Small-product assembly lines drive thousands of identical screws a shift. Picking each one up by hand takes longer than driving it, and dropped screws end up inside the product. These lines need a bench-top automatic screw feeder. It takes loose screws poured in by the operator, sorts them, and blows them one at a time, thread first, through a hose to the nose of a screwdriver.

The feeder stands indoors on a dry bench beside the operator. Screws must arrive free of oil. The operator tops it up from above with one hand, wants to see the stock without stopping the feed, and needs a count of screws sent and an alarm when feeding fails. A setter must be able to watch the feeder run with its lid open, but only while holding a control.

The maker is a small machine builder with a general metal shop. It can support one dedicated mould for the whole product. One fitter assembles and sets each machine with hand tools. Volume is 400 a year.

| Need | Target or limit |
|---|---|
| Screw | ISO 7045 M3 x 10, head 5.6 x 2.4 mm |
| Rate | at least 40 a minute, through up to 4 m of hose |
| Stock | at least 1,500 screws a fill |
| Size, lid shut, without hoses and cables | 300 wide, 600 deep, 350 mm high |
| Mass, empty | 20 kg at most |
| Air | 0.4 to 0.6 MPa, from an 8 mm tube |
| Mains | 230 V, IEC 60320 C14 inlet |
| Alarm | the plant's 22 mm panel device |
| Lid | opens 90 degrees or more and stays there |
| Lid open | feed stops; restarts only after the lid has been shut for 1 s |
| Guarding, lid open | a 12 mm finger reaches neither the drive train nor mains terminals |

---

**What the brief turns into**

- Forty a minute leaves 1.5 s per screw for separating, blowing and resetting.
- 1,500 screws at 0.8 g weigh 1.2 kg. That stock must not upset the sorting.
- At 0.4 MPa the air must still clear a sticking screw. I allow 20 N for that.
- The screw is 12.4 mm long overall. A hose of 6.5 mm bore passes the 5.6 mm head with 0.9 mm to spare, and the screw can't turn round in it.

**Design decisions**

1. **Lift the screws out of the stock; don't shake the stock.** A vibratory bowl would carry the 1.2 kg of screws on its springs, so its tuning would drift as it emptied. Instead, a still hopper with a 25 degree floor feeds a turning wheel 150 mm across. Eight vanes lift screws and spill them over a rail. At 8.75 rpm, 70 vanes pass each minute. The hopper's mouth stays inside the wheel's 120 mm lip bore and the vanes stay behind the lip, so no moving edge crosses a fixed one.

2. **Turn the wheel slowly, with torque in hand.** A full load of about 2,200 screws, all at the rim, needs 1.76 kg x 9.81 x 0.075 m = 1.3 N m. A 35 rpm, 0.7 N m gearmotor through 24:96 teeth gives 0.7 x 4 x 0.9 = 2.5 N m. The gear is acetal and the pinion C45 steel, so they run dry.

3. **Walk the row along a level rail.** A sliding rail at 20 degrees would drop 98 mm over its 269.5 mm run. The separator has 29 mm free below it, so the height would still grow from 308 to about 377 mm, over the limit. A level rail driven by a magnet needs no drop. Two hardened strips stand 3.3 mm apart: the 3 mm shank hangs between them and the head rides on top. Four 0.8 mm leaves give about 200 N/mm. With 0.75 kg that is √(200,000/0.75)/2π = 82 Hz, driven at 78 Hz. At 0.27 mm throw, leaf stress is 3Etδ/L² = 85 MPa over the 39.7 mm free length.

4. **Let only seated heads through.** A passage plate leaves 2.7 mm over the rail for a 2.4 mm head; a screw lying down is over 4 mm high at its head and stays behind. A brush sweeps it back into the hopper. A crank on the pinion and a link swing the brush, so it needs no motor of its own. A light barrier astride the rail rests the wheel when the row is full.

5. **Take one screw and shut the door behind it.** Blowing straight from the rail's end would send air back along the row. A slider carries the leading screw 15 mm sideways to a drop hole, then returns and covers that hole before the blow. A solenoid loses force across such a gap. A 16 mm cylinder pulls with 151 mm² x 0.4 MPa = 60 N all the way, three times the 20 N allowed. A slanted groove above steers the head, and the slot's floor falls at 60 degrees into the hole, so a tilted shank finds no footing. A ramp on the notch pushes a half-entered second screw back.

6. **Count what leaves, not what was asked for.** A ring sensor sits on the hose under the rear of the base, past the hose's low loop. Only a blown screw gets there, so the counter and the failure alarm tell the truth.

7. **Hold the small gaps on one stiff plate.** The rail ends 0.5 mm from the slider and moves 0.27 mm, leaving 0.23 mm. Rail drive and separator therefore stand on one 10 mm aluminium plate, 2.8 kg. In steel it would weigh 8.2 kg and take the machine past 20 kg. Four jack screws set the rail's height and level, and two M5 screws in wide holes fix it sideways; all six are reached from above.

8. **Keep hands out with the lid open.** The lid switch's lever lies under a small roof. The lid's 2 mm rib reaches it through a 6 mm gap beside that roof, too narrow for a 12 mm finger to cancel the interlock. The set-up button is sunk 7 mm in a collar and runs the feeder only while held. Folded guards cover the gears, link and mains inlet, and a partition with roof and end wall screens the power supply and board.

9. **Fill and look from above.** The lid has a clear window. Two friction hinges hold 2.4 N m against the lid's 1.6 N m, and a stop catches it at 100 degrees, so one hand opens it and then pours.

**Making 400 a year**

- Cover, panels, guards, hopper and wheel: laser-cut sheet, bent or rolled. Changes need no tooling. Hopper and wheel are stainless 304, since screws rub off any coat.
- Base and bearing plate, bridge, rail carrier and separator body: milled 6061, anodised; the slider's channel is hard anodised.
- Rail strips, separating plate and head guide: O1 steel, milled soft, hardened and ground, because dry screws slide on them. The slider is pre-hardened P20.
- Shafts, round spacers, coupler, nozzle and hose connector: turned.
- Window frame: ABS. It takes the one mould, and pulls straight with no slides.
- Bought: motor, bearings, cylinder, valves, regulator, filter, gauge, sensors, 24 V supply, counter, alarm, hinges, feet, brush, fittings. The supply gives 2.2 A; a stalled motor, the magnet and both valves draw 1.0 + 0.26 + 0.24 = 1.5 A.

**Order of assembly**

1. Feet, valves, cable saddles and mains guard on the base plate.
2. Bearings, shaft, motor, gears and wheel on the bearing plate; this on the base.
3. Welded hopper with lid switch and set-up button.
4. Vibrator with its rail, lowered into the hopper's slot and pushed back into the wheel.
5. Bridge, passage plate, brush, linkage and gear guard.
6. Ring sensor, then separator on its pinned stand; rail and slider stop set to each other.
7. Feed hose, partition with supply and board.
8. Front and rear panels, tubes and wires; leak test.
9. Cover and lid with their earth leads; earth test.

**Check against the brief**

- Screw: head, shank and hose clearances are met as above. A larger screw needs new rail spacers, passage plate, separator parts and hose.
- Rate: to be tested. Two 0.1 s strokes and a 1 s blow take 1.2 s of the 1.5 s; whether each vane lands enough screws, and the blow over 4 m, need trying.
- Stock: to be tested; estimated at 2,200 screws.
- Size: met. 260 mm wide over the feet, 518 mm deep from regulator knob to air filter, 308.5 mm high over the handle, against 300, 600 and 350 mm.
- Mass: to be weighed; estimated at 16 to 18 kg.
- Air: inlet met with an 8 mm push-in fitting; slider force met by calculation at 0.4 MPa, 60 N against 20 N.
- Oil-free screws: not shown. Gears, rail and slider run dry, but a 5 micron filter passes oil mist. The plant must confirm oil-free air, or a coalescing filter goes in.
- Mains: met with a fused, switched C14 inlet.
- Alarm: met with a 22.5 mm hole for the 22 mm device.
- Lid: met, 100 degrees against 90, held by hinges and stop.
- Stop and delayed restart: to be tested on the finished control.
- Guarding: to be tested with a probe. The hood stands 0.5 mm from the bearing plate and 4 mm from the rear panel; the mains guard's roof ends 5.5 mm from the cabinet's side. Two front ends are open: the mains guard's, 82 mm ahead of the inlet's tabs, and the partition's, 96 mm ahead of the supply's terminals. If the probe gets through, they need end walls.

Weak spots still open: the rail runs close to resonance, so a changed mass or a loose leaf changes its throw. Before release, the magnet's current must be capped so that the rail can't strike the slider. Rail and slider run dry and will wear; an endurance run must set when to replace them. While the set-up button is held, wheel and brush move within reach of the other hand. That calls for a clear inner guard or a second hold button; the buyer has yet to choose.

design.py (build123d, millimetres) builds the pieces and their assembly, and ends with product, the parts list, where each made piece names the folder of its shop programs. Its other words: bodies: what moves as one, the first standing still; joins: how the copies of a body hold; joints: a tree, each at 0 in the pose drawn; after: joints that move first; holds_by: the pair that keeps a setting, or hand, or load; stops: copies that meet at the end of a range; loops: pins that close a linkage; couples: gears, screws, belts and cables; followers: pushed along until they touch; cables: drawn only; order: each copy with the way it comes from, and how far; show: about six seconds of the product at work; in_place: wound, tied or threaded where it sits; carries: the load of its use; yearly: how many are made in a year; spec: the ratings, loads, sizes and flows of such a product; drives: what moves each axis; tools: tool points with their payload; harnesses: wires and cables with their ends, holds and runs, cut to length. Part 1 of 5:

FILE: design.py
"""Air-blow automatic screw feeder, tooled for pan head screws M3 x 10."""
from math import acos, cos, dist, pi, radians, sin, tan

from build123d import *


UP, DOWN, RIGHT, LEFT, BACK, FRONT = (0, 0, 1), (0, 0, -1), (1, 0, 0), (-1, 0, 0), (0, 1, 0), (0, -1, 0)
SIDES = (-1, 1)
ON = (Align.CENTER, Align.CENTER, Align.MIN)
UNDER = (Align.CENTER, Align.CENTER, Align.MAX)

# Threads and standard parts
G8, G4 = 9.73, 13.16  # ISO 228 G1/8 and G1/4
PITCH = {2: 0.4, 3: 0.5, 4: 0.7, 5: 0.8, 8: 1.25, 10: 1.5, 14: 1, G8: 0.907, G4: 1.337}
CLEAR = {2: 2.4, 3: 3.4, 4: 4.5, 5: 5.5}  # ISO 273 medium
COARSE = 5.5  # for M4 screws whose place depends on bends and welds
POWDER_ROOM = 0.2  # by which a close cut-out is cut larger, for its coat
COUNTERBORE = {3: 6.5, 4: 8, 5: 10}
COUNTERSINK = 6.9  # takes an ISO 10642 M3 head 0.1 under the face
SEAL = {G8: (10.2, 13.5, 1), 14: (14.2, 18, 1.5)}  # DIN 7603 A
CLINCH = {3: (4.2, 6.3, 1.5), 4: (5.4, 7.9, 2)}  # shank, body, height
NUT = {2: (4, 1.6), 3: (5.5, 2.4), 4: (7, 3.2), 5: (8, 4.7), 10: (16, 8.4)}  # across flats, height
WASHER = {3: (3.2, 7, 0.5), 4: (4.3, 9, 0.8), 5: (5.3, 10, 1)}
SHIM = 0.5  # DIN 988
STUD_FLANGE = 1  # ISO 13918 PT
CORNER_R = 3  # on sheet corners that a hand meets

# Cabinet
WIDTH, LENGTH, HEIGHT = 250, 450, 200
BASE_Z, BASE_T = 75, 10
SHEET = 1.5  # also the inside radius of its bends
DECK, TOP = BASE_Z + BASE_T, BASE_Z + HEIGHT
INSIDE = WIDTH / 2 - SHEET
PANEL_Y, PANEL_GAP = 15, 0.5
PANEL_FLANGE, REAR_T = 12, 2  # the rear panel is thicker, as it carries the hinges
PANEL_IN, REAR_IN, ROOF = PANEL_Y + SHEET, LENGTH - REAR_T, TOP - SHEET
EDGE_SCREW_Z = BASE_Z + BASE_T / 2
PANEL_SCREW_X = 75
COVER_SCREW_Y = (70, 232.5, 395)
FOOT_X, FOOT_Y, FOOT_D, FOOT_H = 100, (70, 393), 60, 24

# Lid
LID_W, LID_Y, LID_T, LID_R, LID_GAP = 177, 48, 3, 8, 0.8
LID_TOP, OPENING_R = ROOF + LID_T, 2  # the cover's opening has tighter corners than the lid
LID_FLANGE, LID_BEND = 28, 4.5  # its depth below the cover's top, and its inside radius
RIB_X, RIB_W, RIB_H, RIB_L, RIB_T = 57, 18.5, 16, 206, 2
LEDGE_W, LEDGE_T, LEDGE_IN, LEDGE_END, LEDGE_LIP, LEDGE_TAB = 232, 2, 6, 434, 10, 21
LEDGE_RIM, LEDGE_CORNER = 5, 14  # how far a folded rim stands beyond its edge, and ends short of the corners
LEDGE_SCREWS = [(s * (LEDGE_W - LEDGE_TAB) / 2, 261) for s in SIDES]
PANEL_STUDS, STUD_SLOT = [(s * 45, 258) for s in SIDES], 6  # they hold the front panel's top to the ledge
HANDLE_Y, HANDLE_SPAN, HANDLE_D, HANDLE_H, HANDLE_R = 92, 104, 8, 28, 12
HANDLE_THREAD = 8.5
STRIKE_T, STRIKE_W, STRIKE_TONGUE = 3, 14, 20
CATCH_SIZE, CATCH_EAR, CATCH_HOLES, CATCH_SLOT, CATCH_GAP, CATCH_TAB = 13, 3, 24, 6.9, 0.3, 38
CATCH_Y, CATCH_Z = LID_Y + LEDGE_IN + LEDGE_RIM, ROOF - STRIKE_T - CATCH_GAP
CATCH_SCREWS = [(s * CATCH_HOLES / 2, CATCH_Z - CATCH_SLOT) for s in SIDES]
WINDOW_Y, FRAME_W, FRAME_L, FRAME_H = 315, 142, 115, 6
PANE_W, PANE_L, PANE_T, PANE_SEAT, PANE_LEDGE = 117, 87, 3, 4, 5
FRAME_WALL, FRAME_SKIRT, FRAME_DRAFT, FRAME_BLEND, FRAME_R, NOTCH_W, NOTCH_DEPTH = 2, 15, 1, 0.5, 3, 19, 0.8
PANE_PLAY = 0.6  # the glue line round the pane
LIGHT, LIGHT_R = (PANE_W - 2 * PANE_LEDGE, PANE_L - 2 * PANE_LEDGE), 2
FRAME_BOSSES = [(x * 64, y * 50) for x in SIDES for y in SIDES]
BOSS_PILOT, BOSS_DEPTH = 1.6, 4.6  # for tapping screws 2
HINGE_X, HINGE_SIZE, HINGE_T, HINGE_BARREL, HINGE_HOLES = 60, 40, 5, 11, 25
HINGE_Y, HINGE_Z = LENGTH + HINGE_BARREL / 2, TOP - LID_FLANGE - 0.5
LID_STOP_W, LID_STOP_T, LID_STOP_BEND, LID_STOP_REACH, LID_STOP_TAIL = 76, 3, 6, 24, 25
LID_STOP_HOLES, LID_STOP_SCREW_Z, LID_OPEN = 46, 218, 100
LID_STOP_Z = HINGE_Z + HINGE_BARREL / 2 / sin(radians(LID_OPEN)) + (LID_STOP_REACH - HINGE_BARREL / 2) / tan(radians(LID_OPEN))

# Front panel, as (x, z)
LEFT_ROW, RIGHT_ROW = -100, 75
ALARM, DIAL, SOCKETS = (LEFT_ROW, 233), (LEFT_ROW, 175), [(LEFT_ROW, 142), (LEFT_ROW, 118)]
GAUGE, NEEDLE, REGULATOR = (RIGHT_ROW, 233), (RIGHT_ROW, 175), (RIGHT_ROW, 119)
COUNTER, COUNTER_CUT = (-14, 236.5), (45, 22.5)  # IEC 61554, 48 x 24
ALARM_HOLE = 22.5  # IEC 60947-5-1
POT_HOLE, POT_TAB, SOCKET_HOLE, NEEDLE_HOLE, REGULATOR_HOLE = 8.3, 11.5, 12.2, 12.5, 30.5
GAUGE_HOLE, GAUGE_FLANGE, GAUGE_CIRCLE = 41, 59, 52

# Rear panel, as (x, z)
INLET, INLET_CUT, INLET_HOLES = (-92, 135), (27.5, 47.5), 40  # IEC 60320 C14
EARTH, EARTH_NUTS, LUG_T = (-100, 185), (1.6, 5.6, 9.6), 0.8  # a ring lug lies under each nut
BONDS, TOOTHED_T = [(-113, 362), (-110, 36)], 0.8  # the base plate's earth screws as (x, y), and their washers
REAR_BONDS, FRONT_BOND = [(-108, 222), (-92, 230)], (-50, 112)  # weld studs for earth leads, as (x, z)
COVER_BOND, LID_BOND = (-INSIDE, 385, 240), (-32, 432, ROOF)
FILTER, FILTER_OFF, FILTER_HOLES = (62, 205), 26, 26
AIR_HOLE = (97.5, 205)
VENTS, VENT_SIZE, VENT_PITCH = (-20, 125), (40, 3), 8

# The screw that is fed: ISO 7045 M3 x 10
WORK_D, WORK_L, HEAD_D, HEAD_H = 3, 10, 5.6, 2.4
HOSE_D, HOSE_BORE = 10, 6.5

# Lifting wheel and its drive
WHEEL_Z, WHEEL_D, WHEEL_Y, WHEEL_DEPTH, DISC_T = 165, 150, 374, 40, 3
RIM_W, LIP_BORE = WHEEL_DEPTH - DISC_T - SHEET, 120  # the vanes lie behind the lip and the hopper's mouth within its bore, so that no edges cross
VANES, VANE_L, VANE_T, VANE_LEAN, VANE_TAB = 8, 18.5, 2, 45, 8
HUB_D, HUB_L, HUB_SPIGOT, HUB_CIRCLE = 40, 14, 18, 30
SHAFT_D, SHAFT_COLLAR, SHAFT_FLAT, SHAFT_END = 12, 16, 0.5, 444
FLAT_L, CIRCLIP_GROOVE = 10, (11.5, 1.1)  # DIN 471
BEARING_D, BEARING_W, BEARING_SLIP = 28, 8, 0.02  # 6001
HOUSING_Y, HOUSING_L, HOUSING_D, HOUSING_FLANGE, HOUSING_FLANGE_T, HOUSING_CIRCLE = 390, 24, 36, 58, 5, 48
PLATE_Y, PLATE_T, PLATE_X, PLATE_SHOULDER, PLATE_SCREW_X = 400, 8, (-35, 118), 183, (-25, 25, 75)
PLATE_WING_X, PLATE_WING_Z = -77, 89.5  # the wing reaches over the mains guard's foot to its wall
MODULE, GEAR_TEETH, PINION_TEETH, BACKLASH = 1.5, 96, 24, 0.15
GEAR_Y, GEAR_W, GEAR_HUB, GEAR_END, GEAR_WINDOW, GEAR_WINDOW_CIRCLE = 416, 9, 28, 441, 28, 84
KEY, KEY_L, KEY_DEPTH, KEYWAY_DEPTH, KEY_Y = 4, 25, 2.5, 1.8, 427.5  # DIN 6885 A
PINION_Y, PINION_L, PINION_W, PINION_HUB, PINION_SCREW = 426, 17, 11, 18, 14
MOTOR_X = MODULE * (GEAR_TEETH + PINION_TEETH) / 2
MOTOR_D, MOTOR_L, GEARBOX_D, GEARBOX_L = 34.5, 57.3, 37, 26.5
MOTOR_OFF, MOTOR_CIRCLE, MOTOR_SHAFT, MOTOR_BOSS, MOTOR_HOLE, MOTOR_SINK, MOTOR_TABS = 7, 31, 6, 12, 12.3, 2.5, 22

# Hopper
HOPPER_Y, HOPPER_L, HOPPER_W, HOPPER_TOP = 225, 105, 150, 241
FLOOR_W, FLOOR_Z, FLOOR_SLOPE = 40, 109, 25
WALL_W, WALL_Z, WALL_FOOT, MOUTH_R, RAIL_SLOT = 160, 140, 18, 50, 13.6
REAR_WALL_Y = HOPPER_Y + SHEET + HOPPER_L
POST_X, POST_D, POST_THREAD, REAR_FOOT_X, FOOT_TAB = 65, 12, 10, 44, 30
POST_Y, REAR_FOOT_Y = HOPPER_Y - 10, REAR_WALL_Y - 10
SWITCH, SWITCH_T, SWITCH_HOLES, SWITCH_SLOT, SWITCH_EAR, SWITCH_TABS = (-70, ROOF - RIB_H - 8.5), 6.4, 9.5, 2, 5, (-8, 0.8, 8)
SHROUD_GAP, SHROUD_Z, SHROUD_REACH = 6, 265, 9  # a roof over the switch's lever; the lid's rib comes down in the gap between it and the ledge's rim
SHROUD_X = (LEDGE_IN + LEDGE_RIM + SHROUD_GAP - LID_W / 2, -55)
BUTTON, BUTTON_TAB, BUTTON_THREAD, BUTTON_HOLE, BUTTON_TRAVEL = (-43, HOPPER_Y - 13, 252), 20, 7, 7.2, 1.5
COLLAR_D, COLLAR_BORE, COLLAR_H, COLLAR_FLOOR = 22, 18, 17, 1.5  # the button lies 7 below its rim

# Rail
RAIL_Z, RAIL_Y, RAIL_H, RAIL_T, RAIL_GAP = 186, 100.5, 22, 4, WORK_D + 0.3
TAIL_GAP = 1  # the wheel's flush disc closes rail and chutes at the rear; neither shank nor head enters this gap
RAIL_L = WHEEL_Y - DISC_T - TAIL_GAP - RAIL_Y
RAIL_SIDE = RAIL_GAP / 2 + RAIL_T
RAIL_BOLT_Z, CARRIER_BOLT_Y = RAIL_Z - 17, (139, 186)
CHUTE_L, CHUTE_T, CHUTE_REACH, CHUTE_SLOPE, CHUTE_HOLES = 84, 1, 21, 40, 60
CHUTE_Y = RAIL_Y + RAIL_L - CHUTE_L / 2
CHUTE_BOLT_Y = tuple(CHUTE_Y + s * CHUTE_HOLES / 2 for s in SIDES)
HOLD_Y, HOLD_L, HOLD_HOLES, HOLD_SCREW_Z, HOLD_PLAY = (110, 157), 46, (24, 40), 175, 0.5
GATE_W, GATE_H, GATE_PLAY, GATE_EAR, GATE_SCREW_Z = 38, 54, 0.3, 14, 234
BRIDGE_W, BRIDGE_T, BRIDGE_Z, BRIDGE_SCREW_X, BRIDGE_SCREW_Z = 62, 8, 205, 26, 212
BARRIER_SCREW_X, BARRIER_SCREW_Z = 13, 212

# Brush
BRUSH_Z, BRUSH_L, BRUSH_GAP, BRUSH_SHAFT, BRUSH_FLAT, BUSH_D = 248, 36, 1, 8, 3, 10
BRUSH_Y = HOPPER_Y + 2 * SHEET + BRUSH_GAP + BRUSH_L / 2  # it sweeps right up to the passage plate
BRUSH_HOLES, BRUSH_DROP, BRUSH_ARM_T = 22, 30, 2
BRUSH_PLAY, CLIP_GROOVE = 0.04, (6, 0.8)  # DIN 6799
CRANK, ROCKER, CRANK_ANGLE = 10, 15, 45
ROCKER_L, ROCKER_HUB, LINK_T, LINK_W, LINK_PIN, LINK_EYE = 16.8, 16, 5, 10, 4, 4.1
CRANK_PIN = (MOTOR_X + CRANK * cos(radians(CRANK_ANGLE)), WHEEL_Z + CRANK * sin(radians(CRANK_ANGLE)))
ROCKER_PIN = (ROCKER * cos(radians(CRANK_ANGLE)), BRUSH_Z + ROCKER * sin(radians(CRANK_ANGLE)))
LINK_L = dist(CRANK_PIN, ROCKER_PIN)
BRUSH_CLIP_Y = HOPPER_Y - BRIDGE_T - 1.1

# Vibrator, bolted fast to the base plate, so that the rail can't pitch: 0.75 kg on leaves of 200 N/mm swing at 82 Hz, and are driven just below
LEAF_LEAN, LEAF_W, LEAF_T, LEAVES, LEAF_HOLES, CLAMP_H, CLAMP_T = 15, 30, 0.8, 2, 20, 11, 3
LEAF_SPACER_T = 0.5  # one under each leaf's end: it bends over the same length both ways, and rubs on nothing
LEAF_PITCH = LEAF_T + LEAF_SPACER_T
MOUNT_X, MOUNT_Y, MOUNT_HOLE = 29.5, 151, 6.6  # two M5 screws in wide holes: the rail is set along and across to the separator
JACK_SPAN, JACK_L, JACK_GAP = 62, 30, 5  # four M8 jack screws set its height and level; all six are reached from above
MASS_W, MASS_H, MASS_SEAT, MASS_Z = 75, 30, 18, DECK + JACK_GAP
CARRIER_Y, CARRIER_L, CARRIER_H, UPSTAND_T, UPSTAND_H = 123, 84, 14, 8, 16
CARRIER_Z = RAIL_Z - RAIL_H - CARRIER_H
LEAF_RISE = CARRIER_Z + CARRIER_H / 2 - MASS_Z - MASS_SEAT
LEAF_SPAN = LEAF_RISE / cos(radians(LEAF_LEAN))
MASS_Y = CARRIER_Y - LEAF_RISE * tan(radians(LEAF_LEAN))
CORE_Y, CORE_Z, CORE_W, CORE_L, CORE_T, CORE_LEG, CORE_WINDOW = 150, 129, 48, 32, 12, 16, 24  # EI 48
WINDING_BUILD, WINDING_TURNS, WINDING_WIRE, DRIVE_HZ = 5.5, 700, 0.315, 78
CORE_HOLES = [(s * 20, CORE_L - 4) for s in SIDES]
AIR_GAP, ARMATURE_T, ARMATURE_HOLES = 0.8, 8, 18
LEAF_LINK, LEAF_SWING = 0.85 * (LEAF_SPAN - CLAMP_H), 0.46  # the leaves swing as links of this length, and throw the rail 0.27 each way at most
ARMATURE_Y = CORE_Y - AIR_GAP - ARMATURE_T / 2

# Separator; its pieces are measured from the slider's rear face, on the rail's middle
SEP_Y, SEP_TOP = RAIL_Y - 0.5, RAIL_Z - 0.2
STROKE, SLIDER_X, SLIDER_W, SLIDER_H, BLADE_T, SLIDE_PLAY = 15, (-18, 31), 16, 18, 3, 0.08
SEP_FLOOR = SEP_TOP - BLADE_T - SLIDER_H
BODY_X, BODY_WALL, BODY_FLOOR = (-24, SLIDER_X[1] + STROKE), 8, 27
BODY_Y = (-SLIDER_W - BODY_WALL, BODY_WALL)
BODY_TOP = SLIDER_H + BLADE_T + SLIDE_PLAY
CHANNEL_Y, RAIL_NOTCH_Z, FUNNEL_D = (-SLIDER_W - SLIDE_PLAY / 2, SLIDE_PLAY / 2), RAIL_Z - RAIL_H - 1.5 - SEP_FLOOR, 8
PICK, DROP, DROP_SINK, GROOVE_W = -3, -9, 7.5, HEAD_D + 0.6
SHANK_SLOT, SHANK_ROOM, SHANK_SLOPE = 4, 8, 60  # the slot's floor falls into the drop hole, so that a tilted screw finds no footing
NOTCH_LEAD, NOTCH_RAMP = 0.4, (3, 1.5)  # the ramp on the notch's trailing edge pushes a half-entered screw back onto the rail
GROOVE_FLARE = (1, 5)  # a side, and long
GROOVE = [(0, BODY_WALL), (0, PICK), (3, PICK), (STROKE - 1, DROP), (STROKE, DROP)]
RELIEF_W, RELIEF_DEPTH = 16, 0.6
BLADE_INSET = 0.15  # the separating plate stands back from both sides of the slider, which alone runs on the channel's walls
BLADE_Y = (BLADE_INSET - SLIDER_W, -BLADE_INSET)
BLADE_SCREWS = [(x, -SLIDER_W / 2) for x in (-11, 16)]
GUIDE_ROWS = (BODY_Y[0] + BODY_WALL / 2, BODY_Y[1] - BODY_WALL / 2)
GUIDE_T, GUIDE_SCREWS, GUIDE_PINS = 3, [(x, y) for x in (-14, 36) for y in GUIDE_ROWS], list(zip((42, -20), GUIDE_ROWS))
GUIDE_SLOT = 1  # the first dowel has this much play along the line to the second
SEP_COVER_X, SEP_COVER_EAR, THUMB_SCREWS = (-10, 32), 7, list(zip((0, 23), GUIDE_ROWS))  # the cover lies between the guide's screws
END_T, END_DROP, END_SCREWS = 8, 20, [(y, -14) for y in (-SLIDER_W - 3, 3)]
CYLINDER_W, CYLINDER_L, CYLINDER_HOLES, CYLINDER_PORT, ROD_D, ROD_HOLE = 29, 55, 18, 6, 8, 10  # compact cylinder 16 x 20
COUPLER_SLOT, COUPLER_SLOT_L, COUPLER_SLOT_H, COUPLER_LIP, COUPLER_PLAY = 4.5, 13, (SLIDER_H + ROD_D) / 2 + 0.5, 3, 0.05
COUPLER_SLOT_X = SLIDER_X[1] - COUPLER_LIP - COUPLER_SLOT / 2
COUPLER_HEX, COUPLER_STUD, COUPLER_RELIEF = 2, 8, (3, 1.5)
COUPLER_NECK = (COUPLER_HEX, COUPLER_HEX + 0.5 + COUPLER_LIP + COUPLER_PLAY)
ROD_X = SLIDER_X[1] + 0.5 + COUPLER_HEX
STAND_X, STAND_Y, STAND_W, STAND_L = -10, -14, 25, 20
TENON_W, TENON_L, TENON_H, TENON_Y, TENON_IN, TENON_PLAY = 20, 12, 3, 3, 2, 0.04  # on the stand's head; it locates the body
STAND_H = SEP_FLOOR - BODY_FLOOR + TENON_IN - DECK
STAND_TOP_SCREWS = [(s * 6, TENON_Y) for s in SIDES]
STAND_SCREWS, STAND_PINS = [(s * 6, s * 5) for s in SIDES], [(s * 7, -s * 6) for s in SIDES]
DOWEL_TIGHT, DOWEL_SLIP = 2.98, 3.02  # reamed for ISO 2338 dowels 3 m6
NOZZLE_D, NOZZLE_PRESS, NOZZLE_TOP, NOZZLE_SEAT, NOZZLE_CONE, NOZZLE_GAP = 9, 0.04, 3, 5, 15, 0.5
CONNECTOR_THREAD, CONNECTOR_IN, CONNECTOR_D, CONNECTOR_L, HOSE_IN = 14, 7, 20, 19, 17  # M14 x 1
CONNECTOR_RELIEF, CONNECTOR_FLATS, CONNECTOR_FLAT_L = (12.6, 2), 18, 12
CARTRIDGE_D, CARTRIDGE_L, CARTRIDGE_BARB = 15, 13, 15.2  # seat of a push-in cartridge for 10 mm tube
BLOW_PORT_Z = -13.5
OUTLET, OUTLET_D = (STROKE, SEP_Y + DROP), 20

# Valves and electrics
VALVE_X, SLIDER_VALVE_Y, BLOW_VALVE_Y, VALVE_T, VALVE_W = 74, 165, 295, 18, 27
SLIDER_VALVE = dict(length=60, outlets=(-9.5, 9.5), inlets=(0, -16, 16), holes=((-8, -9), (8, -9)))
BLOW_VALVE = dict(length=44, outlets=(0,), inlets=(-8, 8), holes=((-17.5, 9), (17.5, 9)))
VALVE_SCREWS = [(VALVE_X + v, y - u) for y, valve in ((SLIDER_VALVE_Y, SLIDER_VALVE), (BLOW_VALVE_Y, BLOW_VALVE)) for u, v in valve["holes"]]
FITTING = {4: (10, 12, 18), 6: (12.8, 14, 21), 8: (15, 15.5, 23.5)}  # by tube: body, axis over the seat, reach
TUBE_STOP = 4  # from an elbow's axis
STUD = {5: (8, 4), G8: (13, 6), G4: (16, 7)}  # by thread: across flats, length
PARTITION_X, PARTITION_Y, PARTITION_L, PARTITION_H, PARTITION_FOOT, PARTITION_ROOF = -62, 136, 128, 176, 20, 54
PARTITION_END, PARTITION_END_W, PARTITION_NOTCH = 205, 60, 11  # the end wall shuts the supply's terminals off from the hopper; its notch clears the ledge
PARTITION_GROMMETS, GROMMET_HOLE = [(-100, 160), (-80, 104), (-88, 226)], 12  # as (x, z): mains, drives, hopper
PARTITION_SCREWS = [(PARTITION_X + 12, PARTITION_Y + s * 50) for s in SIDES]
SUPPLY_Z, SUPPLY_HOLES = 133, (74, 62)
BOARD_Z, BOARD_SIZE, BOARD_HOLES, BOARD_R, BOARD_T, STANDOFF_L = 218, (110, 70), (100, 60), 2, 1.6, 8
BOARD_SOCKETS = {"24 V": "J1", "Drives": "J2", "Hopper": "J3", "Alarm and counter": "J4", "Potentiometer": "J5", "Sockets": "J6", "Separator": "J7"}  # JST XH, no two with the same number of pins
TRIMMERS, TRIMMER_HOLE = [(12 + 8 * k, -23) for k in range(3)], 4  # on the board; they are set through the cover's left side
SADDLES = {(-104, 260): FRONT, (-104, 335): FRONT, (118, 266): FRONT, (20, 232): LEFT, (-45, 232): LEFT, (-10, 42): LEFT, (-55, 42): LEFT, (118, 140): FRONT}  # with the way of the bundle
SADDLE_H, SADDLE_FLOOR = 7, 2
PARTITION_SADDLES = [(PARTITION_Y + s * 58, 172) for s in SIDES]  # as (y, z)
PLATE_SADDLE = 21  # up the bearing plate's sloping edge
HOSE_SADDLE, HOSE_HEADING = (109, 418), (-1, 5, 0)  # under the base plate, where it takes the pull on the feed hose
RING, RING_W, RING_T, RING_L, RING_SOCKET = (104, 440), 24, 14, 31, 7  # the ring sensor sits past the hose's low loop, where only a blown screw gets
RING_SCREWS = [(RING[0] - x, RING[1]) for x in (12, 21)]
RING_SADDLES, RING_HOLE, RING_HOLE_D = [(10, 385), (5, 260), (0, 135)], (2, 60), 18  # its lead runs under the base plate
UNDER_SINK = 5.5  # depth of the counterbores under the base plate

# Guards: with the lid open, they keep fingers and spilt screws from the mains inlet and from gears, link and rocker
GUARD_FOOT, GUARD_SCREW_OFF = 20, 12
MAINS_GUARD_X, MAINS_GUARD_Y, MAINS_GUARD_TOP, MAINS_GUARD_ROOF = -79, (336, 444), 204, 39
INLET_DEPTH, INLET_ROOM = 24, 2
GEAR_GUARD_X, GEAR_GUARD_Y = 114, (PLATE_Y + PLATE_T + PANEL_GAP, 444)
GEAR_GUARD_SEAT, GEAR_GUARD_TOP = MAINS_GUARD_TOP + SHEET / 2, 270.5
GEAR_GUARD_RIDGE = (MAINS_GUARD_X + GEAR_GUARD_TOP - GEAR_GUARD_SEAT, 18)
GABLE_Z, GABLE_NECK, GABLE_RELIEF = 236, 28, (26, 4)  # the hood's rear wall laps the rear panel below the lid's flange
MAINS_GUARD_SCREW_Y, GEAR_GUARD_SCREW_Y = (348, 390), (418, 436)

FEET = [(s * FOOT_X, y) for s in SIDES for y in FOOT_Y]
MOUNTS = [(s * MOUNT_X, MOUNT_Y) for s in SIDES]
JACKS = [(x, y + s * JACK_SPAN / 2) for x, y in MOUNTS for s in SIDES]
POSTS = [(s * POST_X, POST_Y) for s in SIDES]
REAR_FEET = [(s * REAR_FOOT_X, REAR_FOOT_Y) for s in SIDES]
PLATE_SCREWS = [(x, PLATE_Y + PLATE_T / 2) for x in PLATE_SCREW_X]
MAINS_GUARD_SCREWS = [(MAINS_GUARD_X + GUARD_SCREW_OFF, y) for y in MAINS_GUARD_SCREW_Y]
GEAR_GUARD_FEET = [(GEAR_GUARD_X - GUARD_SCREW_OFF, y) for y in GEAR_GUARD_SCREW_Y]
GEAR_GUARD_SEATS = [(MAINS_GUARD_X - GUARD_SCREW_OFF, y) for y in GEAR_GUARD_SCREW_Y]  # on the mains guard's roof
HINGE_SCREW_X = [s * HINGE_X + t * HINGE_HOLES / 2 for s in SIDES for t in SIDES]


def at(point, way=UP, across=None):
    """A place whose z axis points along way."""
    return Plane(point, across or (BACK if way[0] else RIGHT), way).location


def ring_of(diameter, count, start=0, centre=(0, 0)):
    return [(centre[0] + diameter / 2 * cos(radians(start + 360 * k / count)), centre[1] + diameter / 2 * sin(radians(start + 360 * k / count))) for k in range(count)]


def block(x, y, z, mode=Mode.ADD):
    """A box between limits."""
    with Locations((sum(x) / 2, sum(y) / 2, sum(z) / 2)):
        Box(abs(x[1] - x[0]), abs(y[1] - y[0]), abs(z[1] - z[0]), mode=mode)


def drill(places, d, depth):
    """Holes into the faces that the places stand on."""
    with Locations(*places):
        Cylinder(d / 2, depth, align=UNDER, mode=Mode.SUBTRACT)


def tap(places, d, depth):
    """Blind threads, drilled three pitches deeper."""
    drill(places, d - PITCH[d], depth + 3 * PITCH[d])
    drill(places, d, depth)


def turn(*profile, mode=Mode.ADD):
    """Revolves a profile of (radius, z) about z."""
    with BuildSketch(Plane.XZ) as section:
        Polygon(*profile, align=None)
    revolve(section.sketch, Axis.Z, mode=mode)


def hexagon(flats, z, height):
    with BuildSketch(Plane.XY.offset(z)) as section:
        RegularPolygon(flats / 2, 6, major_radius=False)
    extrude(section.sketch, height)


def fluted(d, z, height, flutes, flute_d):
    with BuildSketch(Plane.XY.offset(z)) as section:
        Circle(d / 2)
        with PolarLocations(d / 2 + flute_d / 4, flutes):
            Circle(flute_d / 2, mode=Mode.SUBTRACT)
    extrude(section.sketch, height)


def folded(plane, middle, t=SHEET, bend=None):
    """The section of a sheet along its middle line; bend is the inside radius, where that is more than one thickness."""
    with BuildSketch(plane) as section:
        with BuildLine():
            FilletPolyline(*middle, radius=(bend or t) + t / 2)
        trace(line_width=t)
    return section.sketch


def gear_outline(teeth, z, phase=0):
    """Involute teeth of 20 degrees; one points along phase."""
    pitch = MODULE * teeth / 2
    base, tip, root = pitch * cos(radians(20)), pitch + MODULE, pitch - 1.25 * MODULE
    low = max(base, root)

    def point(r, tooth, side):
        roll, nominal = acos(base / max(r, base)), radians(20)
        half = (pi * MODULE / 2 - BACKLASH) / (2 * pitch) + tan(nominal) - nominal - tan(roll) + roll
        angle = radians(phase) + 2 * pi * tooth / teeth + side * half
        return r * cos(angle), r * sin(angle), z

    edges = []
    for k in range(teeth):
        for side in SIDES:
            edges.append(Edge.make_three_point_arc(*(point(r, k, side) for r in (low, pitch, tip))))
            if low > root:
                edges.append(Edge.make_line(point(root, k, side), point(low, k, side)))
        edges += [Edge.make_three_point_arc(*(point(tip, k, side) for side in (-1, 0, 1))), Edge.make_line(point(root, k, 1), point(root, k + 1, -1))]
    return Face(Wire(edges))


# Cabinet

def make_base_plate():
    with BuildPart() as plate:
        block((-INSIDE, INSIDE), (PANEL_IN, REAR_IN), (0, BASE_T))
        tap([at((s * INSIDE, y, BASE_T / 2), (s, 0, 0)) for s in SIDES for y in COVER_SCREW_Y], 4, 10)
        tap([at((s * PANEL_SCREW_X, y, BASE_T / 2), way) for s in SIDES for y, way in ((PANEL_IN, FRONT), (REAR_IN, BACK))], 4, 10)
        for d, points in ((10, FEET), (5, MOUNTS), (4, PARTITION_SCREWS + MAINS_GUARD_SCREWS + BONDS), (3, VALVE_SCREWS + RING_SCREWS + RING_SADDLES + [*SADDLES, HOSE_SADDLE])):  # tapped through
            drill([(x, y, BASE_T) for x, y in points], d, BASE_T)
        for d, points in ((4, POSTS + REAR_FEET + PLATE_SCREWS + GEAR_GUARD_FEET), (5, [(STAND_X + x, SEP_Y + STAND_Y + y) for x, y in STAND_SCREWS])):
            with Locations(*[at((x, y, 0), DOWN) for x, y in points]):
                CounterBoreHole(CLEAR[d] / 2, COUNTERBORE[d] / 2, UNDER_SINK, BASE_T)
        drill([(STAND_X + x, SEP_Y + STAND_Y + y, BASE_T) for x, y in STAND_PINS], DOWEL_TIGHT, BASE_T)
        drill([(*OUTLET, BASE_T)], OUTLET_D, BASE_T)
        drill([(*RING_HOLE, BASE_T)], RING_HOLE_D, BASE_T)
    return plate.part


def make_cover():
    x, z = (WIDTH - SHEET) / 2, HEIGHT - SHEET / 2
    with BuildPart() as cover:
        extrude(folded(Plane.XZ, [(-x, 0), (-x, z), (x, z), (x, 0)]), LENGTH, dir=BACK)
        with BuildSketch(Plane.XY.offset(HEIGHT)):
            with Locations((0, LID_Y - LID_GAP + LENGTH / 2)):
                RectangleRounded(LID_W + 2 * LID_GAP, LENGTH, OPENING_R)
        extrude(amount=-SHEET, mode=Mode.SUBTRACT)
        drill([at((s * WIDTH / 2, y, BASE_T / 2), (s, 0, 0)) for s in SIDES for y in COVER_SCREW_Y], CLEAR[4], SHEET)
        drill([at((-WIDTH / 2, PARTITION_Y + x, BOARD_Z - y - BASE_Z), LEFT) for x, y in TRIMMERS], TRIMMER_HOLE, SHEET)
    return cover.part


def make_lid_ledge():
    """Its top face is z = 0. Folded rims make a channel of each side; two forks drop over the front panel's studs, and two tabs take the rear panel's screws."""
    half, z = LEDGE_W / 2, -LEDGE_T / 2
    near, far = PANEL_IN + LEDGE_T / 2, REAR_IN - LEDGE_T / 2
    side, sill, rim = LID_W / 2 - LEDGE_IN, LID_Y + LEDGE_IN, LEDGE_RIM - LEDGE_T / 2
    with BuildPart() as ledge:
        extrude(folded(Plane.YZ, [(near, -LEDGE_TAB), (near, z), (far, z), (far, -LEDGE_TAB)], LEDGE_T), half, both=True)
        with BuildSketch(Plane.XZ.offset(-near)):
            with Locations((0, -LEDGE_LIP)):
                Rectangle(LEDGE_W, LEDGE_TAB, align=(Align.CENTER, Align.MAX))
            with Locations(*[(x, height - ROOF - LEDGE_TAB / 2) for x, height in PANEL_STUDS]):
                Rectangle(LEDGE_TAB, 2 * LEDGE_TAB, mode=Mode.SUBTRACT)
                SlotCenterToCenter(LEDGE_TAB, STUD_SLOT, rotation=90)
        extrude(amount=LEDGE_T, both=True, mode=Mode.SUBTRACT)
        with BuildSketch():
            with Locations((0, sill + LENGTH / 2)):
                RectangleRounded(2 * side, LENGTH, LID_R)
            with Locations((0, LEDGE_END + LENGTH / 2)):
                RectangleRounded(LEDGE_W - 2 * LEDGE_TAB, LENGTH, 3)
        extrude(amount=-LEDGE_TAB, mode=Mode.SUBTRACT)
        extrude(folded(Plane.YZ, [(sill, z), (sill + rim, z), (sill + rim, -LEDGE_LIP)], LEDGE_T), side - LEDGE_CORNER, both=True)
        with BuildSketch(Plane.XZ.offset(-CATCH_Y)):  # carries the magnetic catch
            with Locations((0, -LEDGE_LIP - 1)):
                RectangleRounded(CATCH_TAB, CATCH_SIZE, CORNER_R)
        extrude(amount=LEDGE_T)
        drill([at((x, CATCH_Y, height - ROOF), BACK) for x, height in CATCH_SCREWS], CLINCH[3][0], LEDGE_T)
        for s in SIDES:
            section = folded(Plane.XZ.offset(-sill - LEDGE_CORNER), [(s * side, z), (s * (side - rim), z), (s * (side - rim), -LEDGE_LIP)], LEDGE_T)
            extrude(section, LEDGE_END - sill - 2 * LEDGE_CORNER, dir=BACK)
            section = folded(Plane.XZ.offset(-near - LEDGE_CORNER), [(s * half, z), (s * (half + rim), z), (s * (half + rim), -LEDGE_TAB)], LEDGE_T)
            extrude(section, far - near - 2 * LEDGE_CORNER, dir=BACK)
        drill([at((x, REAR_IN, height - ROOF), BACK) for x, height in LEDGE_SCREWS], CLINCH[4][0], LEDGE_T)
    return ledge.part


def make_lid():
    """Its top face is z = 0."""
    rear, z, room = LENGTH - LID_T / 2, -LID_T / 2, FRAME_WALL + FRAME_BLEND
    with BuildPart() as lid:
        extrude(folded(Plane.YZ, [(LID_Y, z), (rear, z), (rear, TOP - LID_FLANGE - LID_TOP)], LID_T, LID_BEND), LID_W / 2, both=True)
        fillet(lid.edges().filter_by(Axis.Z).group_by(Axis.Y)[0], LID_R)
        with BuildSketch():
            with Locations((0, WINDOW_Y)):
                RectangleRounded(*(size + 2 * room for size in LIGHT), LIGHT_R + room)
        extrude(amount=-LID_T, mode=Mode.SUBTRACT)
        drill([(s * HANDLE_SPAN / 2, HANDLE_Y, 0) for s in SIDES], CLEAR[4], LID_T)
        drill([(x, WINDOW_Y + y, 0) for x, y in FRAME_BOSSES], 2.6, LID_T)
        drill([at((x, LENGTH, HINGE_Z + HINGE_HOLES / 2 - LID_TOP), BACK) for x in HINGE_SCREW_X], CLINCH[4][0], LID_T)
    return lid.part


def make_lid_rib():
    """An angle that bridges the window's cut-out; the left one's edge works the lid switch. It lies under the lid at z = 0, its inner edge at x = 0"""
    x, z = RIB_W - RIB_T / 2, -RIB_T / 2
    with BuildPart() as rib:
        extrude(folded(Plane.XZ, [(0, z), (x, z), (x, -RIB_H)], RIB_T), RIB_L / 2, both=True)
        fillet(rib.edges().filter_by(Axis.X).group_by(Axis.Z)[0], 5)
        drill([(u - RIB_X, v) for u, v in FRAME_BOSSES if u > 0], 5.5, RIB_T)  # they clear the heads of the frame's screws
    return rib.part


def make_strike_plate():
    """It lies under the lid on the handle's screws, and its tongue over the magnetic catch"""
    with BuildPart() as plate:
        with BuildSketch() as outline:
            Rectangle(HANDLE_SPAN + STRIKE_W, STRIKE_W)
            Rectangle(STRIKE_TONGUE, HANDLE_Y - CATCH_Y - 2, align=(Align.CENTER, Align.MAX))
            fillet(outline.vertices(), CORNER_R)
        extrude(amount=-STRIKE_T)
        drill([(s * HANDLE_SPAN / 2, 0) for s in SIDES], CLEAR[4], STRIKE_T)
    return plate.part


def make_handle():
    half = HANDLE_SPAN / 2
    with BuildPart() as handle:
        with BuildLine(Plane.XZ):
            FilletPolyline((-half, 0), (-half, HANDLE_H), (half, HANDLE_H), (half, 0), radius=HANDLE_R)
        with BuildSketch():
            with Locations((-half, 0)):
                Circle(HANDLE_D / 2)
        sweep()
        tap([at((s * half, 0, 0), DOWN) for s in SIDES], 4, HANDLE_THREAD)
    return handle.part


def window_opening():
    """The pane's seat with its nail notches, and the way through the skirt."""
    seat = FRAME_H - PANE_SEAT
    with BuildPart() as opening:
        with BuildSketch(Plane.XY.offset(FRAME_H)):
            RectangleRounded(PANE_W, PANE_L, 1)
        extrude(amount=-PANE_SEAT, taper=FRAME_DRAFT)
        fillet(opening.edges().group_by(Axis.Z)[0], FRAME_BLEND)
        with BuildSketch(Plane.XY.offset(seat)):
            RectangleRounded(*LIGHT, LIGHT_R)
        extrude(amount=-seat - FRAME_SKIRT, taper=FRAME_DRAFT)
        with BuildSketch(Plane.XY.offset(FRAME_H)):
            with Locations(*[(0, s * PANE_L / 2) for s in SIDES]):
                SlotOverall(NOTCH_W, 6)
        notches = extrude(amount=-NOTCH_DEPTH, taper=FRAME_DRAFT, mode=Mode.PRIVATE)
        add([notch.fillet(FRAME_BLEND, notch.edges().group_by(Axis.Z)[0]) for notch in notches.solids()])
    return opening.part


def make_window_frame():
    """It stands on the lid at z = 0."""
    wall = 2 * FRAME_WALL
    with BuildPart() as frame:
        with BuildSketch():
            RectangleRounded(FRAME_W, FRAME_L, FRAME_R)
        extrude(amount=FRAME_H, taper=FRAME_DRAFT)
        fillet(frame.edges().group_by(Axis.Z)[-1], FRAME_BLEND)
        with BuildSketch():  # cored from below
            RectangleRounded(FRAME_W - wall, FRAME_L - wall, FRAME_R - FRAME_WALL)
        extrude(amount=FRAME_H - FRAME_WALL, taper=FRAME_DRAFT, mode=Mode.SUBTRACT)
        with BuildSketch(Plane.XY.offset(FRAME_H - FRAME_WALL)):
            RectangleRounded(PANE_W + wall, PANE_L + wall, 3)
            with Locations(*FRAME_BOSSES):
                Circle(2.5)
        extrude(amount=FRAME_WALL - FRAME_H, taper=FRAME_DRAFT)
        with BuildSketch() as skirt:
            RectangleRounded(LIGHT[0] + wall, LIGHT[1] + wall, LIGHT_R + FRAME_WALL)
        extrude(amount=-FRAME_SKIRT, taper=FRAME_DRAFT)
        levels = frame.edges().group_by(Axis.Z)
        skirt_root = levels.group(0).filter_by(lambda edge: edge.distance_to(skirt.sketch) < FRAME_BLEND)
        fillet(skirt_root + levels.group(FRAME_H - FRAME_WALL), FRAME_BLEND)
        add(window_opening(), mode=Mode.SUBTRACT)
        drill([at((x, y, 0), DOWN) for x, y in FRAME_BOSSES], BOSS_PILOT, BOSS_DEPTH)
        fillet(frame.edges().group_by(Axis.Z).group(BOSS_DEPTH), FRAME_BLEND)
    return frame.part


def make_pane():
    with BuildPart() as pane:
        with BuildSketch():
            RectangleRounded(PANE_W - 2 * PANE_PLAY, PANE_L - 2 * PANE_PLAY, 1)
        extrude(amount=PANE_T)
    return pane.part


def panel_blank(t):
    """An end panel, face at z = 0, y as the height over the floor; its side flanges stand on the base plate."""
    x, top = INSIDE - PANEL_GAP - t / 2, ROOF - PANEL_GAP
    with BuildPart() as panel:
        extrude(folded(Plane.XZ.offset(-BASE_Z), [(-x, -PANEL_FLANGE), (-x, -t / 2), (x, -t / 2), (x, -PANEL_FLANGE)], t), top - BASE_Z, dir=BACK)
        for s in SIDES:
            block((s * (x - 1.5 * t), s * INSIDE), (BASE_Z, DECK), (-PANEL_FLANGE, 0), Mode.SUBTRACT)
        drill([(s * PANEL_SCREW_X, EDGE_SCREW_Z) for s in SIDES], CLEAR[4], t)
    return panel.part


def make_front_panel():
    with BuildPart() as panel:
        add(panel_blank(SHEET))
        with BuildSketch():
            for points, d in (([ALARM], ALARM_HOLE), ([DIAL], POT_HOLE), ([(DIAL[0] + POT_TAB, DIAL[1])], 3), (SOCKETS, SOCKET_HOLE + POWDER_ROOM), ([GAUGE], GAUGE_HOLE),
                              (ring_of(GAUGE_CIRCLE, 3, 90, GAUGE), CLEAR[2]), ([NEEDLE], NEEDLE_HOLE), ([REGULATOR], REGULATOR_HOLE)):
                with Locations(*points):
                    Circle(d / 2)
            with Locations(COUNTER):
                Rectangle(*(size + POWDER_ROOM for size in COUNTER_CUT))
        extrude(amount=-SHEET, mode=Mode.SUBTRACT)
    return panel.part


def make_rear_panel():
    """Seen from behind, so that x is mirrored"""
    nuts = [(x, HINGE_Z - HINGE_HOLES / 2) for x in HINGE_SCREW_X] + [(s * LID_STOP_HOLES / 2, LID_STOP_SCREW_Z) for s in SIDES]
    with BuildPart() as panel:
        add(panel_blank(REAR_T))
        with BuildSketch():
            for points, d in ((nuts, CLINCH[4][0]), ([(INLET[0] + s * INLET_HOLES / 2, INLET[1]) for s in SIDES], CLINCH[3][0]), ([EARTH], 4),
                              ([(FILTER[0] + s * FILTER_HOLES / 2, FILTER[1]) for s in SIDES], CLEAR[4]), (LEDGE_SCREWS, COARSE), ([AIR_HOLE], GROMMET_HOLE)):
                with Locations(*[(-x, z) for x, z in points]):
                    Circle(d / 2)
            with Locations((-INLET[0], INLET[1])):
                RectangleRounded(*INLET_CUT, 1.5)
            with Locations((-VENTS[0], VENTS[1])):
                with GridLocations(VENT_PITCH, 0, 7, 1):
                    SlotOverall(*VENT_SIZE, rotation=90)
            with Locations((0, TOP)):
                RectangleRounded(LID_W + 2 * LID_GAP, 2 * (LID_FLANGE + 1), 1)
        extrude(amount=-REAR_T, mode=Mode.SUBTRACT)
    return panel.part


def make_lid_stop():
    """The open lid's flange lands on its upper edge"""
    near, far, step = LID_STOP_T / 2, LID_STOP_REACH - LID_STOP_T / 2, 15
    with BuildPart() as stop:
        extrude(folded(Plane.YZ, [(near, -LID_STOP_TAIL), (near, step), (far, step), (far, LID_STOP_Z - LID_STOP_SCREW_Z)], LID_STOP_T, LID_STOP_BEND), LID_STOP_W / 2, both=True)
        ends = stop.edges().filter_by(Axis.Y).group_by(Axis.Z)
        fillet(ends[0] + ends[-1], CORNER_R)
        drill([at((s * LID_STOP_HOLES / 2, LID_STOP_T, 0), BACK) for s in SIDES], CLEAR[4], LID_STOP_T)
    return stop.part


# Hopper

def make_hopper_trough():
    """Its bends run along y; the origin is the low end of the floor's inner face."""
    facet, slope = (HOPPER_W - FLOOR_W) / 2, radians(FLOOR_SLOPE)
    plumb = Vector(0, -sin(slope), cos(slope))
    with BuildLine(Plane.XZ.offset(-10)) as section:
        FilletPolyline((-HOPPER_W / 2, HEIGHT), (-HOPPER_W / 2, facet), (-FLOOR_W / 2, 0), (FLOOR_W / 2, 0), (HOPPER_W / 2, facet), (HOPPER_W / 2, HEIGHT), radius=SHEET)
    inner = Shell.extrude(section.wire(), (0, -2 * HOPPER_L, 0))
    room = Solid.make_box(WIDTH, HOPPER_L - SHEET * sin(slope), HOPPER_TOP - FLOOR_Z + 10, Plane(Vector(WIDTH / 2, 0, 0) - plumb * 10, LEFT, plumb))
    with BuildPart() as trough:
        for face in (inner & room).faces():
            outward = face.normal_at().dot(face.center() - Vector(0, face.center().Y, facet)) > 0
            thicken(face, SHEET if outward else -SHEET)
    return trough.part


def wall_blank(bottom, top, foot_x):
    """A hopper wall, front face at y = 0, with two feet bent forward."""
    with BuildPart() as wall:
        extrude(folded(Plane.YZ, [(-WALL_FOOT, bottom + SHEET / 2), (SHEET / 2, bottom + SHEET / 2), (SHEET / 2, top)]), WALL_W / 2, both=True)
        with BuildSketch(Plane.XY.offset(bottom)):
            Rectangle(WALL_W, 2 * WALL_FOOT)
            with GridLocations(2 * foot_x, 0, 2, 1):
                Rectangle(FOOT_TAB, 2 * WALL_FOOT, mode=Mode.SUBTRACT)
        extrude(amount=6, mode=Mode.SUBTRACT)
    return wall.part


def make_hopper_front_wall():
    button_x, button_y, button_z = BUTTON
    tab = [(SHEET / 2, HOPPER_TOP), (SHEET / 2, button_z - SHEET / 2), (button_y - BUTTON_TAB / 2 - HOPPER_Y, button_z - SHEET / 2)]
    shroud = [(SHEET / 2, HOPPER_TOP), (SHEET / 2, SHROUD_Z - SHEET / 2), (-SHROUD_REACH, SHROUD_Z - SHEET / 2)]
    left, right = SHROUD_X
    with BuildPart() as wall:
        add(wall_blank(WALL_Z, HOPPER_TOP, POST_X))
        block((-RAIL_SLOT / 2, RAIL_SLOT / 2), (0, SHEET), (RAIL_Z - RAIL_H - 1.5, HOPPER_TOP), Mode.SUBTRACT)
        fillet(wall.edges().filter_by(Axis.Y).group_by(Axis.Z)[-1].sort_by(Axis.X)[1:], CORNER_R)
        extrude(folded(Plane.YZ.offset(right), shroud), WALL_W / 2 + right, dir=LEFT)  # an ear for the lid switch, folded over its lever
        block((-WALL_W / 2, left), (-SHROUD_REACH, SHEET), (SWITCH[1] + SWITCH_EAR, SHROUD_Z), Mode.SUBTRACT)
        fillet(wall.edges().filter_by(Axis.Y).group_by(Axis.X)[0].sort_by(Axis.Z)[-1], CORNER_R)
        fillet(wall.edges().filter_by(Axis.Z).group_by(Axis.Z)[-1], SHEET)
        extrude(folded(Plane.YZ.offset(button_x), tab), BUTTON_TAB / 2, both=True)  # carries the set-up button
        fillet(wall.edges().filter_by(Axis.Z).group_by(Axis.Y)[0], CORNER_R)
        drill([(button_x, button_y - HOPPER_Y, button_z)], BUTTON_HOLE, SHEET)
        drill([(s * POST_X, POST_Y - HOPPER_Y, WALL_Z + SHEET) for s in SIDES], COARSE, SHEET)
        drill([at((s * BRIDGE_SCREW_X, 0, z), FRONT) for s in SIDES for z in (GATE_SCREW_Z, BRIDGE_SCREW_Z)], CLEAR[3], SHEET)
        with BuildSketch(Plane.XZ):  # the lid switch is set to the shut lid in these slots
            with Locations(*[(SWITCH[0] + s * SWITCH_HOLES / 2, SWITCH[1]) for s in SIDES]):
                SlotCenterToCenter(SWITCH_SLOT, CLEAR[2], rotation=90)
        extrude(amount=SHEET, dir=BACK, mode=Mode.SUBTRACT)
    return wall.part


def make_hopper_rear_wall():
    knee = FLOOR_Z + (MOUTH_R - FLOOR_W / 2) / cos(radians(FLOOR_SLOPE))
    with BuildPart() as wall:
        add(wall_blank(DECK, HOPPER_TOP, REAR_FOOT_X))
        fillet(wall.edges().filter_by(Axis.Y).group_by(Axis.Z)[-1], CORNER_R)
        with BuildSketch(Plane.XZ):  # the mouth into the wheel
            Polygon((-MOUTH_R, WHEEL_Z), (-MOUTH_R, knee), (-FLOOR_W / 2, FLOOR_Z), (FLOOR_W / 2, FLOOR_Z), (MOUTH_R, knee), (MOUTH_R, WHEEL_Z), align=None)
            with Locations((0, WHEEL_Z)):
                Circle(MOUTH_R)
        extrude(amount=SHEET, dir=BACK, mode=Mode.SUBTRACT)
        drill([(s * REAR_FOOT_X, REAR_FOOT_Y - REAR_WALL_Y, DECK + SHEET) for s in SIDES], CLINCH[4][0], SHEET)
    return wall.part


def make_button_collar():
    """A cup under the set-up button's nut: a fingertip reaches the button, an arm or a carton rests on the rim."""
    hole, bore, r = BUTTON_HOLE / 2, COLLAR_BORE / 2, COLLAR_D / 2
    with BuildPart() as collar:
        turn((hole, 0), (r, 0), (r, COLLAR_H), (bore, COLLAR_H), (bore, COLLAR_FLOOR), (hole, COLLAR_FLOOR))
        chamfer(collar.edges().filter_by(GeomType.CIRCLE).group_by(Axis.Z)[-1], 0.5)
    return collar.part


def make_hopper_post():
    with BuildPart() as post:
        Cylinder(POST_D / 2, WALL_Z - DECK, align=ON)
        chamfer(post.edges().filter_by(GeomType.CIRCLE), 0.5)
        tap([at((0, 0, WALL_Z - DECK)), at((0, 0, 0), DOWN)], 4, POST_THREAD)
    return post.part


def make_bridge():
    """Spans the rail's slot; carries the brush's front bush, the passage plate and the light barrier."""
    with BuildPart() as bridge:
        with BuildSketch():
            Polygon((-BRIDGE_W / 2, BRIDGE_Z), (BRIDGE_W / 2, BRIDGE_Z), (BRIDGE_W / 2, BRUSH_Z - 10), (10, BRUSH_Z + 10), (-10, BRUSH_Z + 10), (-BRIDGE_W / 2, BRUSH_Z - 10), align=None)
        extrude(amount=BRIDGE_T)
        drill([(0, BRUSH_Z, BRIDGE_T)], BUSH_D, BRIDGE_T)
        drill([(s * x, z, BRIDGE_T) for s in SIDES for x, z in ((BRIDGE_SCREW_X, GATE_SCREW_Z), (BRIDGE_SCREW_X, BRIDGE_SCREW_Z), (BARRIER_SCREW_X, BARRIER_SCREW_Z))], 3, BRIDGE_T)
    return bridge.part

def make_passage_plate():
    """y = 0 is the top of the rail. Its screws sit in two ears, beyond the brush's swing."""
    with BuildPart() as plate:
        with BuildSketch() as outline:
            with Locations((0, 0.7 + GATE_H)):
                Rectangle(GATE_W, GATE_H, align=(Align.CENTER, Align.MAX))
                Rectangle(BRIDGE_W, GATE_EAR, align=(Align.CENTER, Align.MAX))
            fillet(outline.vertices(), 2)
            Rectangle(HEAD_D + 1, 2 * (HEAD_H + GATE_PLAY), mode=Mode.SUBTRACT)
            with Locations(*[(s * BRIDGE_SCREW_X, GATE_SCREW_Z - RAIL_Z) for s in SIDES]):
                SlotCenterToCenter(3, CLEAR[3], rotation=90, mode=Mode.SUBTRACT)
        extrude(amount=SHEET)
    return plate.part


# Lifting wheel and brush

VANE_PLACES = [Rot(0, 0, 360 * k / VANES) * Pos(WHEEL_D / 2 - SHEET, 0, DISC_T) * Rot(0, 0, 180 - VANE_LEAN) for k in range(VANES)]
WHEEL_SCREWS = ring_of(HUB_CIRCLE, 3, 30)


def disc_blank():
    with BuildPart() as disc:
        Cylinder(WHEEL_D / 2, DISC_T, align=ON)
        drill([(0, 0, DISC_T)], HUB_SPIGOT + 0.2, DISC_T)
        with Locations(*[place * Pos(VANE_L / 2, VANE_T / 2) for place in VANE_PLACES]):
            Box(VANE_TAB + 0.2, VANE_T + 0.2, DISC_T, align=UNDER, mode=Mode.SUBTRACT)
    return disc.part


def make_wheel_disc():
    with BuildPart() as disc:
        add(disc_blank())
        with Locations(*[(x, y, DISC_T) for x, y in WHEEL_SCREWS]):
            CounterSinkHole(CLEAR[3] / 2, COUNTERSINK / 2, DISC_T, 90)
    return disc.part


def make_wheel_rim():
    with BuildPart() as rim:
        with BuildSketch():
            Circle(WHEEL_D / 2)
            Circle(WHEEL_D / 2 - SHEET, mode=Mode.SUBTRACT)
        extrude(amount=RIM_W)
    return rim.part


def make_wheel_lip():
    return sleeve(LIP_BORE, WHEEL_D, SHEET)


def make_vane():
    with BuildPart() as vane:
        block((0, VANE_L), (0, VANE_T), (0, RIM_W))
        block(((VANE_L - VANE_TAB) / 2, (VANE_L + VANE_TAB) / 2), (0, VANE_T), (-DISC_T, 0))
    return vane.part


def make_wheel_hub():
    with BuildPart() as hub:
        turn((SHAFT_D / 2, -HUB_L), (HUB_D / 2, -HUB_L), (HUB_D / 2, 0), (HUB_SPIGOT / 2, 0), (HUB_SPIGOT / 2, DISC_T), (SHAFT_D / 2, DISC_T))
        chamfer(hub.edges().filter_by(GeomType.CIRCLE).group_by(Axis.Z)[0], 0.5)
        drill([at((0, HUB_D / 2, -HUB_L / 2), BACK)], 5, HUB_D / 2)
        tap(WHEEL_SCREWS, 3, 9)
    return hub.part


def make_wheel_shaft():
    """z = 0 at the wheel's back, rising to the rear; bearing seats 12 k5."""
    r, collar, seats, groove, end = SHAFT_D / 2, HOUSING_Y - WHEEL_Y, HOUSING_Y + HOUSING_L - WHEEL_Y, GEAR_END - WHEEL_Y, SHAFT_END - WHEEL_Y
    slip, (root, width) = r - 0.01, CIRCLIP_GROOVE
    with BuildPart() as shaft:
        turn((0, -DISC_T), (slip, -DISC_T), (slip, HUB_L), (SHAFT_COLLAR / 2, HUB_L), (SHAFT_COLLAR / 2, collar), (r, collar), (r, seats), (slip, seats),
             (slip, groove), (root / 2, groove), (root / 2, groove + width), (slip, groove + width), (slip, end), (0, end))
        chamfer([shaft.edges().filter_by(GeomType.CIRCLE).sort_by(Axis.Z)[k] for k in (0, -1)], 0.5)
        block((-r, r), (r - SHAFT_FLAT, r), ((HUB_L - FLAT_L) / 2, (HUB_L + FLAT_L) / 2), Mode.SUBTRACT)
        with BuildSketch(Plane((0, r, KEY_Y - WHEEL_Y), UP, BACK)):
            SlotOverall(KEY_L, KEY)
        extrude(amount=-KEY_DEPTH, mode=Mode.SUBTRACT)
    return shaft.part


def make_bearing_spacer():
    """Between the inner rings, so that the balls carry none of the force that presses them on."""
    return sleeve(SHAFT_D + 0.2, SHAFT_COLLAR, HOUSING_L - 2 * BEARING_W)


def make_bearing_housing():
    """z = 0 at its front end; seats 28 H7, into which the standing outer rings slide."""
    r, seat, face = HOUSING_D / 2 - 0.02, (BEARING_D + BEARING_SLIP) / 2, PLATE_Y - HOUSING_Y
    with BuildPart() as housing:
        turn((seat, 0), (r, 0), (r, face - HOUSING_FLANGE_T), (HOUSING_FLANGE / 2, face - HOUSING_FLANGE_T), (HOUSING_FLANGE / 2, face), (r, face), (r, HOUSING_L),
             (seat, HOUSING_L), (seat, HOUSING_L - BEARING_W), (seat - 2, HOUSING_L - BEARING_W), (seat - 2, BEARING_W), (seat, BEARING_W))
        ends = housing.edges().filter_by(GeomType.CIRCLE).group_by(Axis.Z)
        chamfer(ends[0] + ends[-1], 0.5)
        drill([(x, y, face) for x, y in ring_of(HOUSING_CIRCLE, 4, 45)], CLEAR[4], HOUSING_FLANGE_T)
    return housing.part


MOTOR_SCREWS = [p for k, p in enumerate(ring_of(MOTOR_CIRCLE, 6, 0, (MOTOR_X + MOTOR_OFF, WHEEL_Z))) if k % 3]
PLATE_PEAKS = [(x, GEAR_GUARD_TOP) for x in reversed(GEAR_GUARD_RIDGE)]
PLATE_SLOPE = (Vector(PLATE_PEAKS[0]) - Vector(PLATE_X[1], PLATE_SHOULDER)).normalized()
PLATE_SADDLE_SEAT = at(Vector(PLATE_X[1], PLATE_SHOULDER, -PLATE_T / 2) + PLATE_SLOPE * PLATE_SADDLE, (PLATE_SLOPE.Y, -PLATE_SLOPE.X, 0), UP)
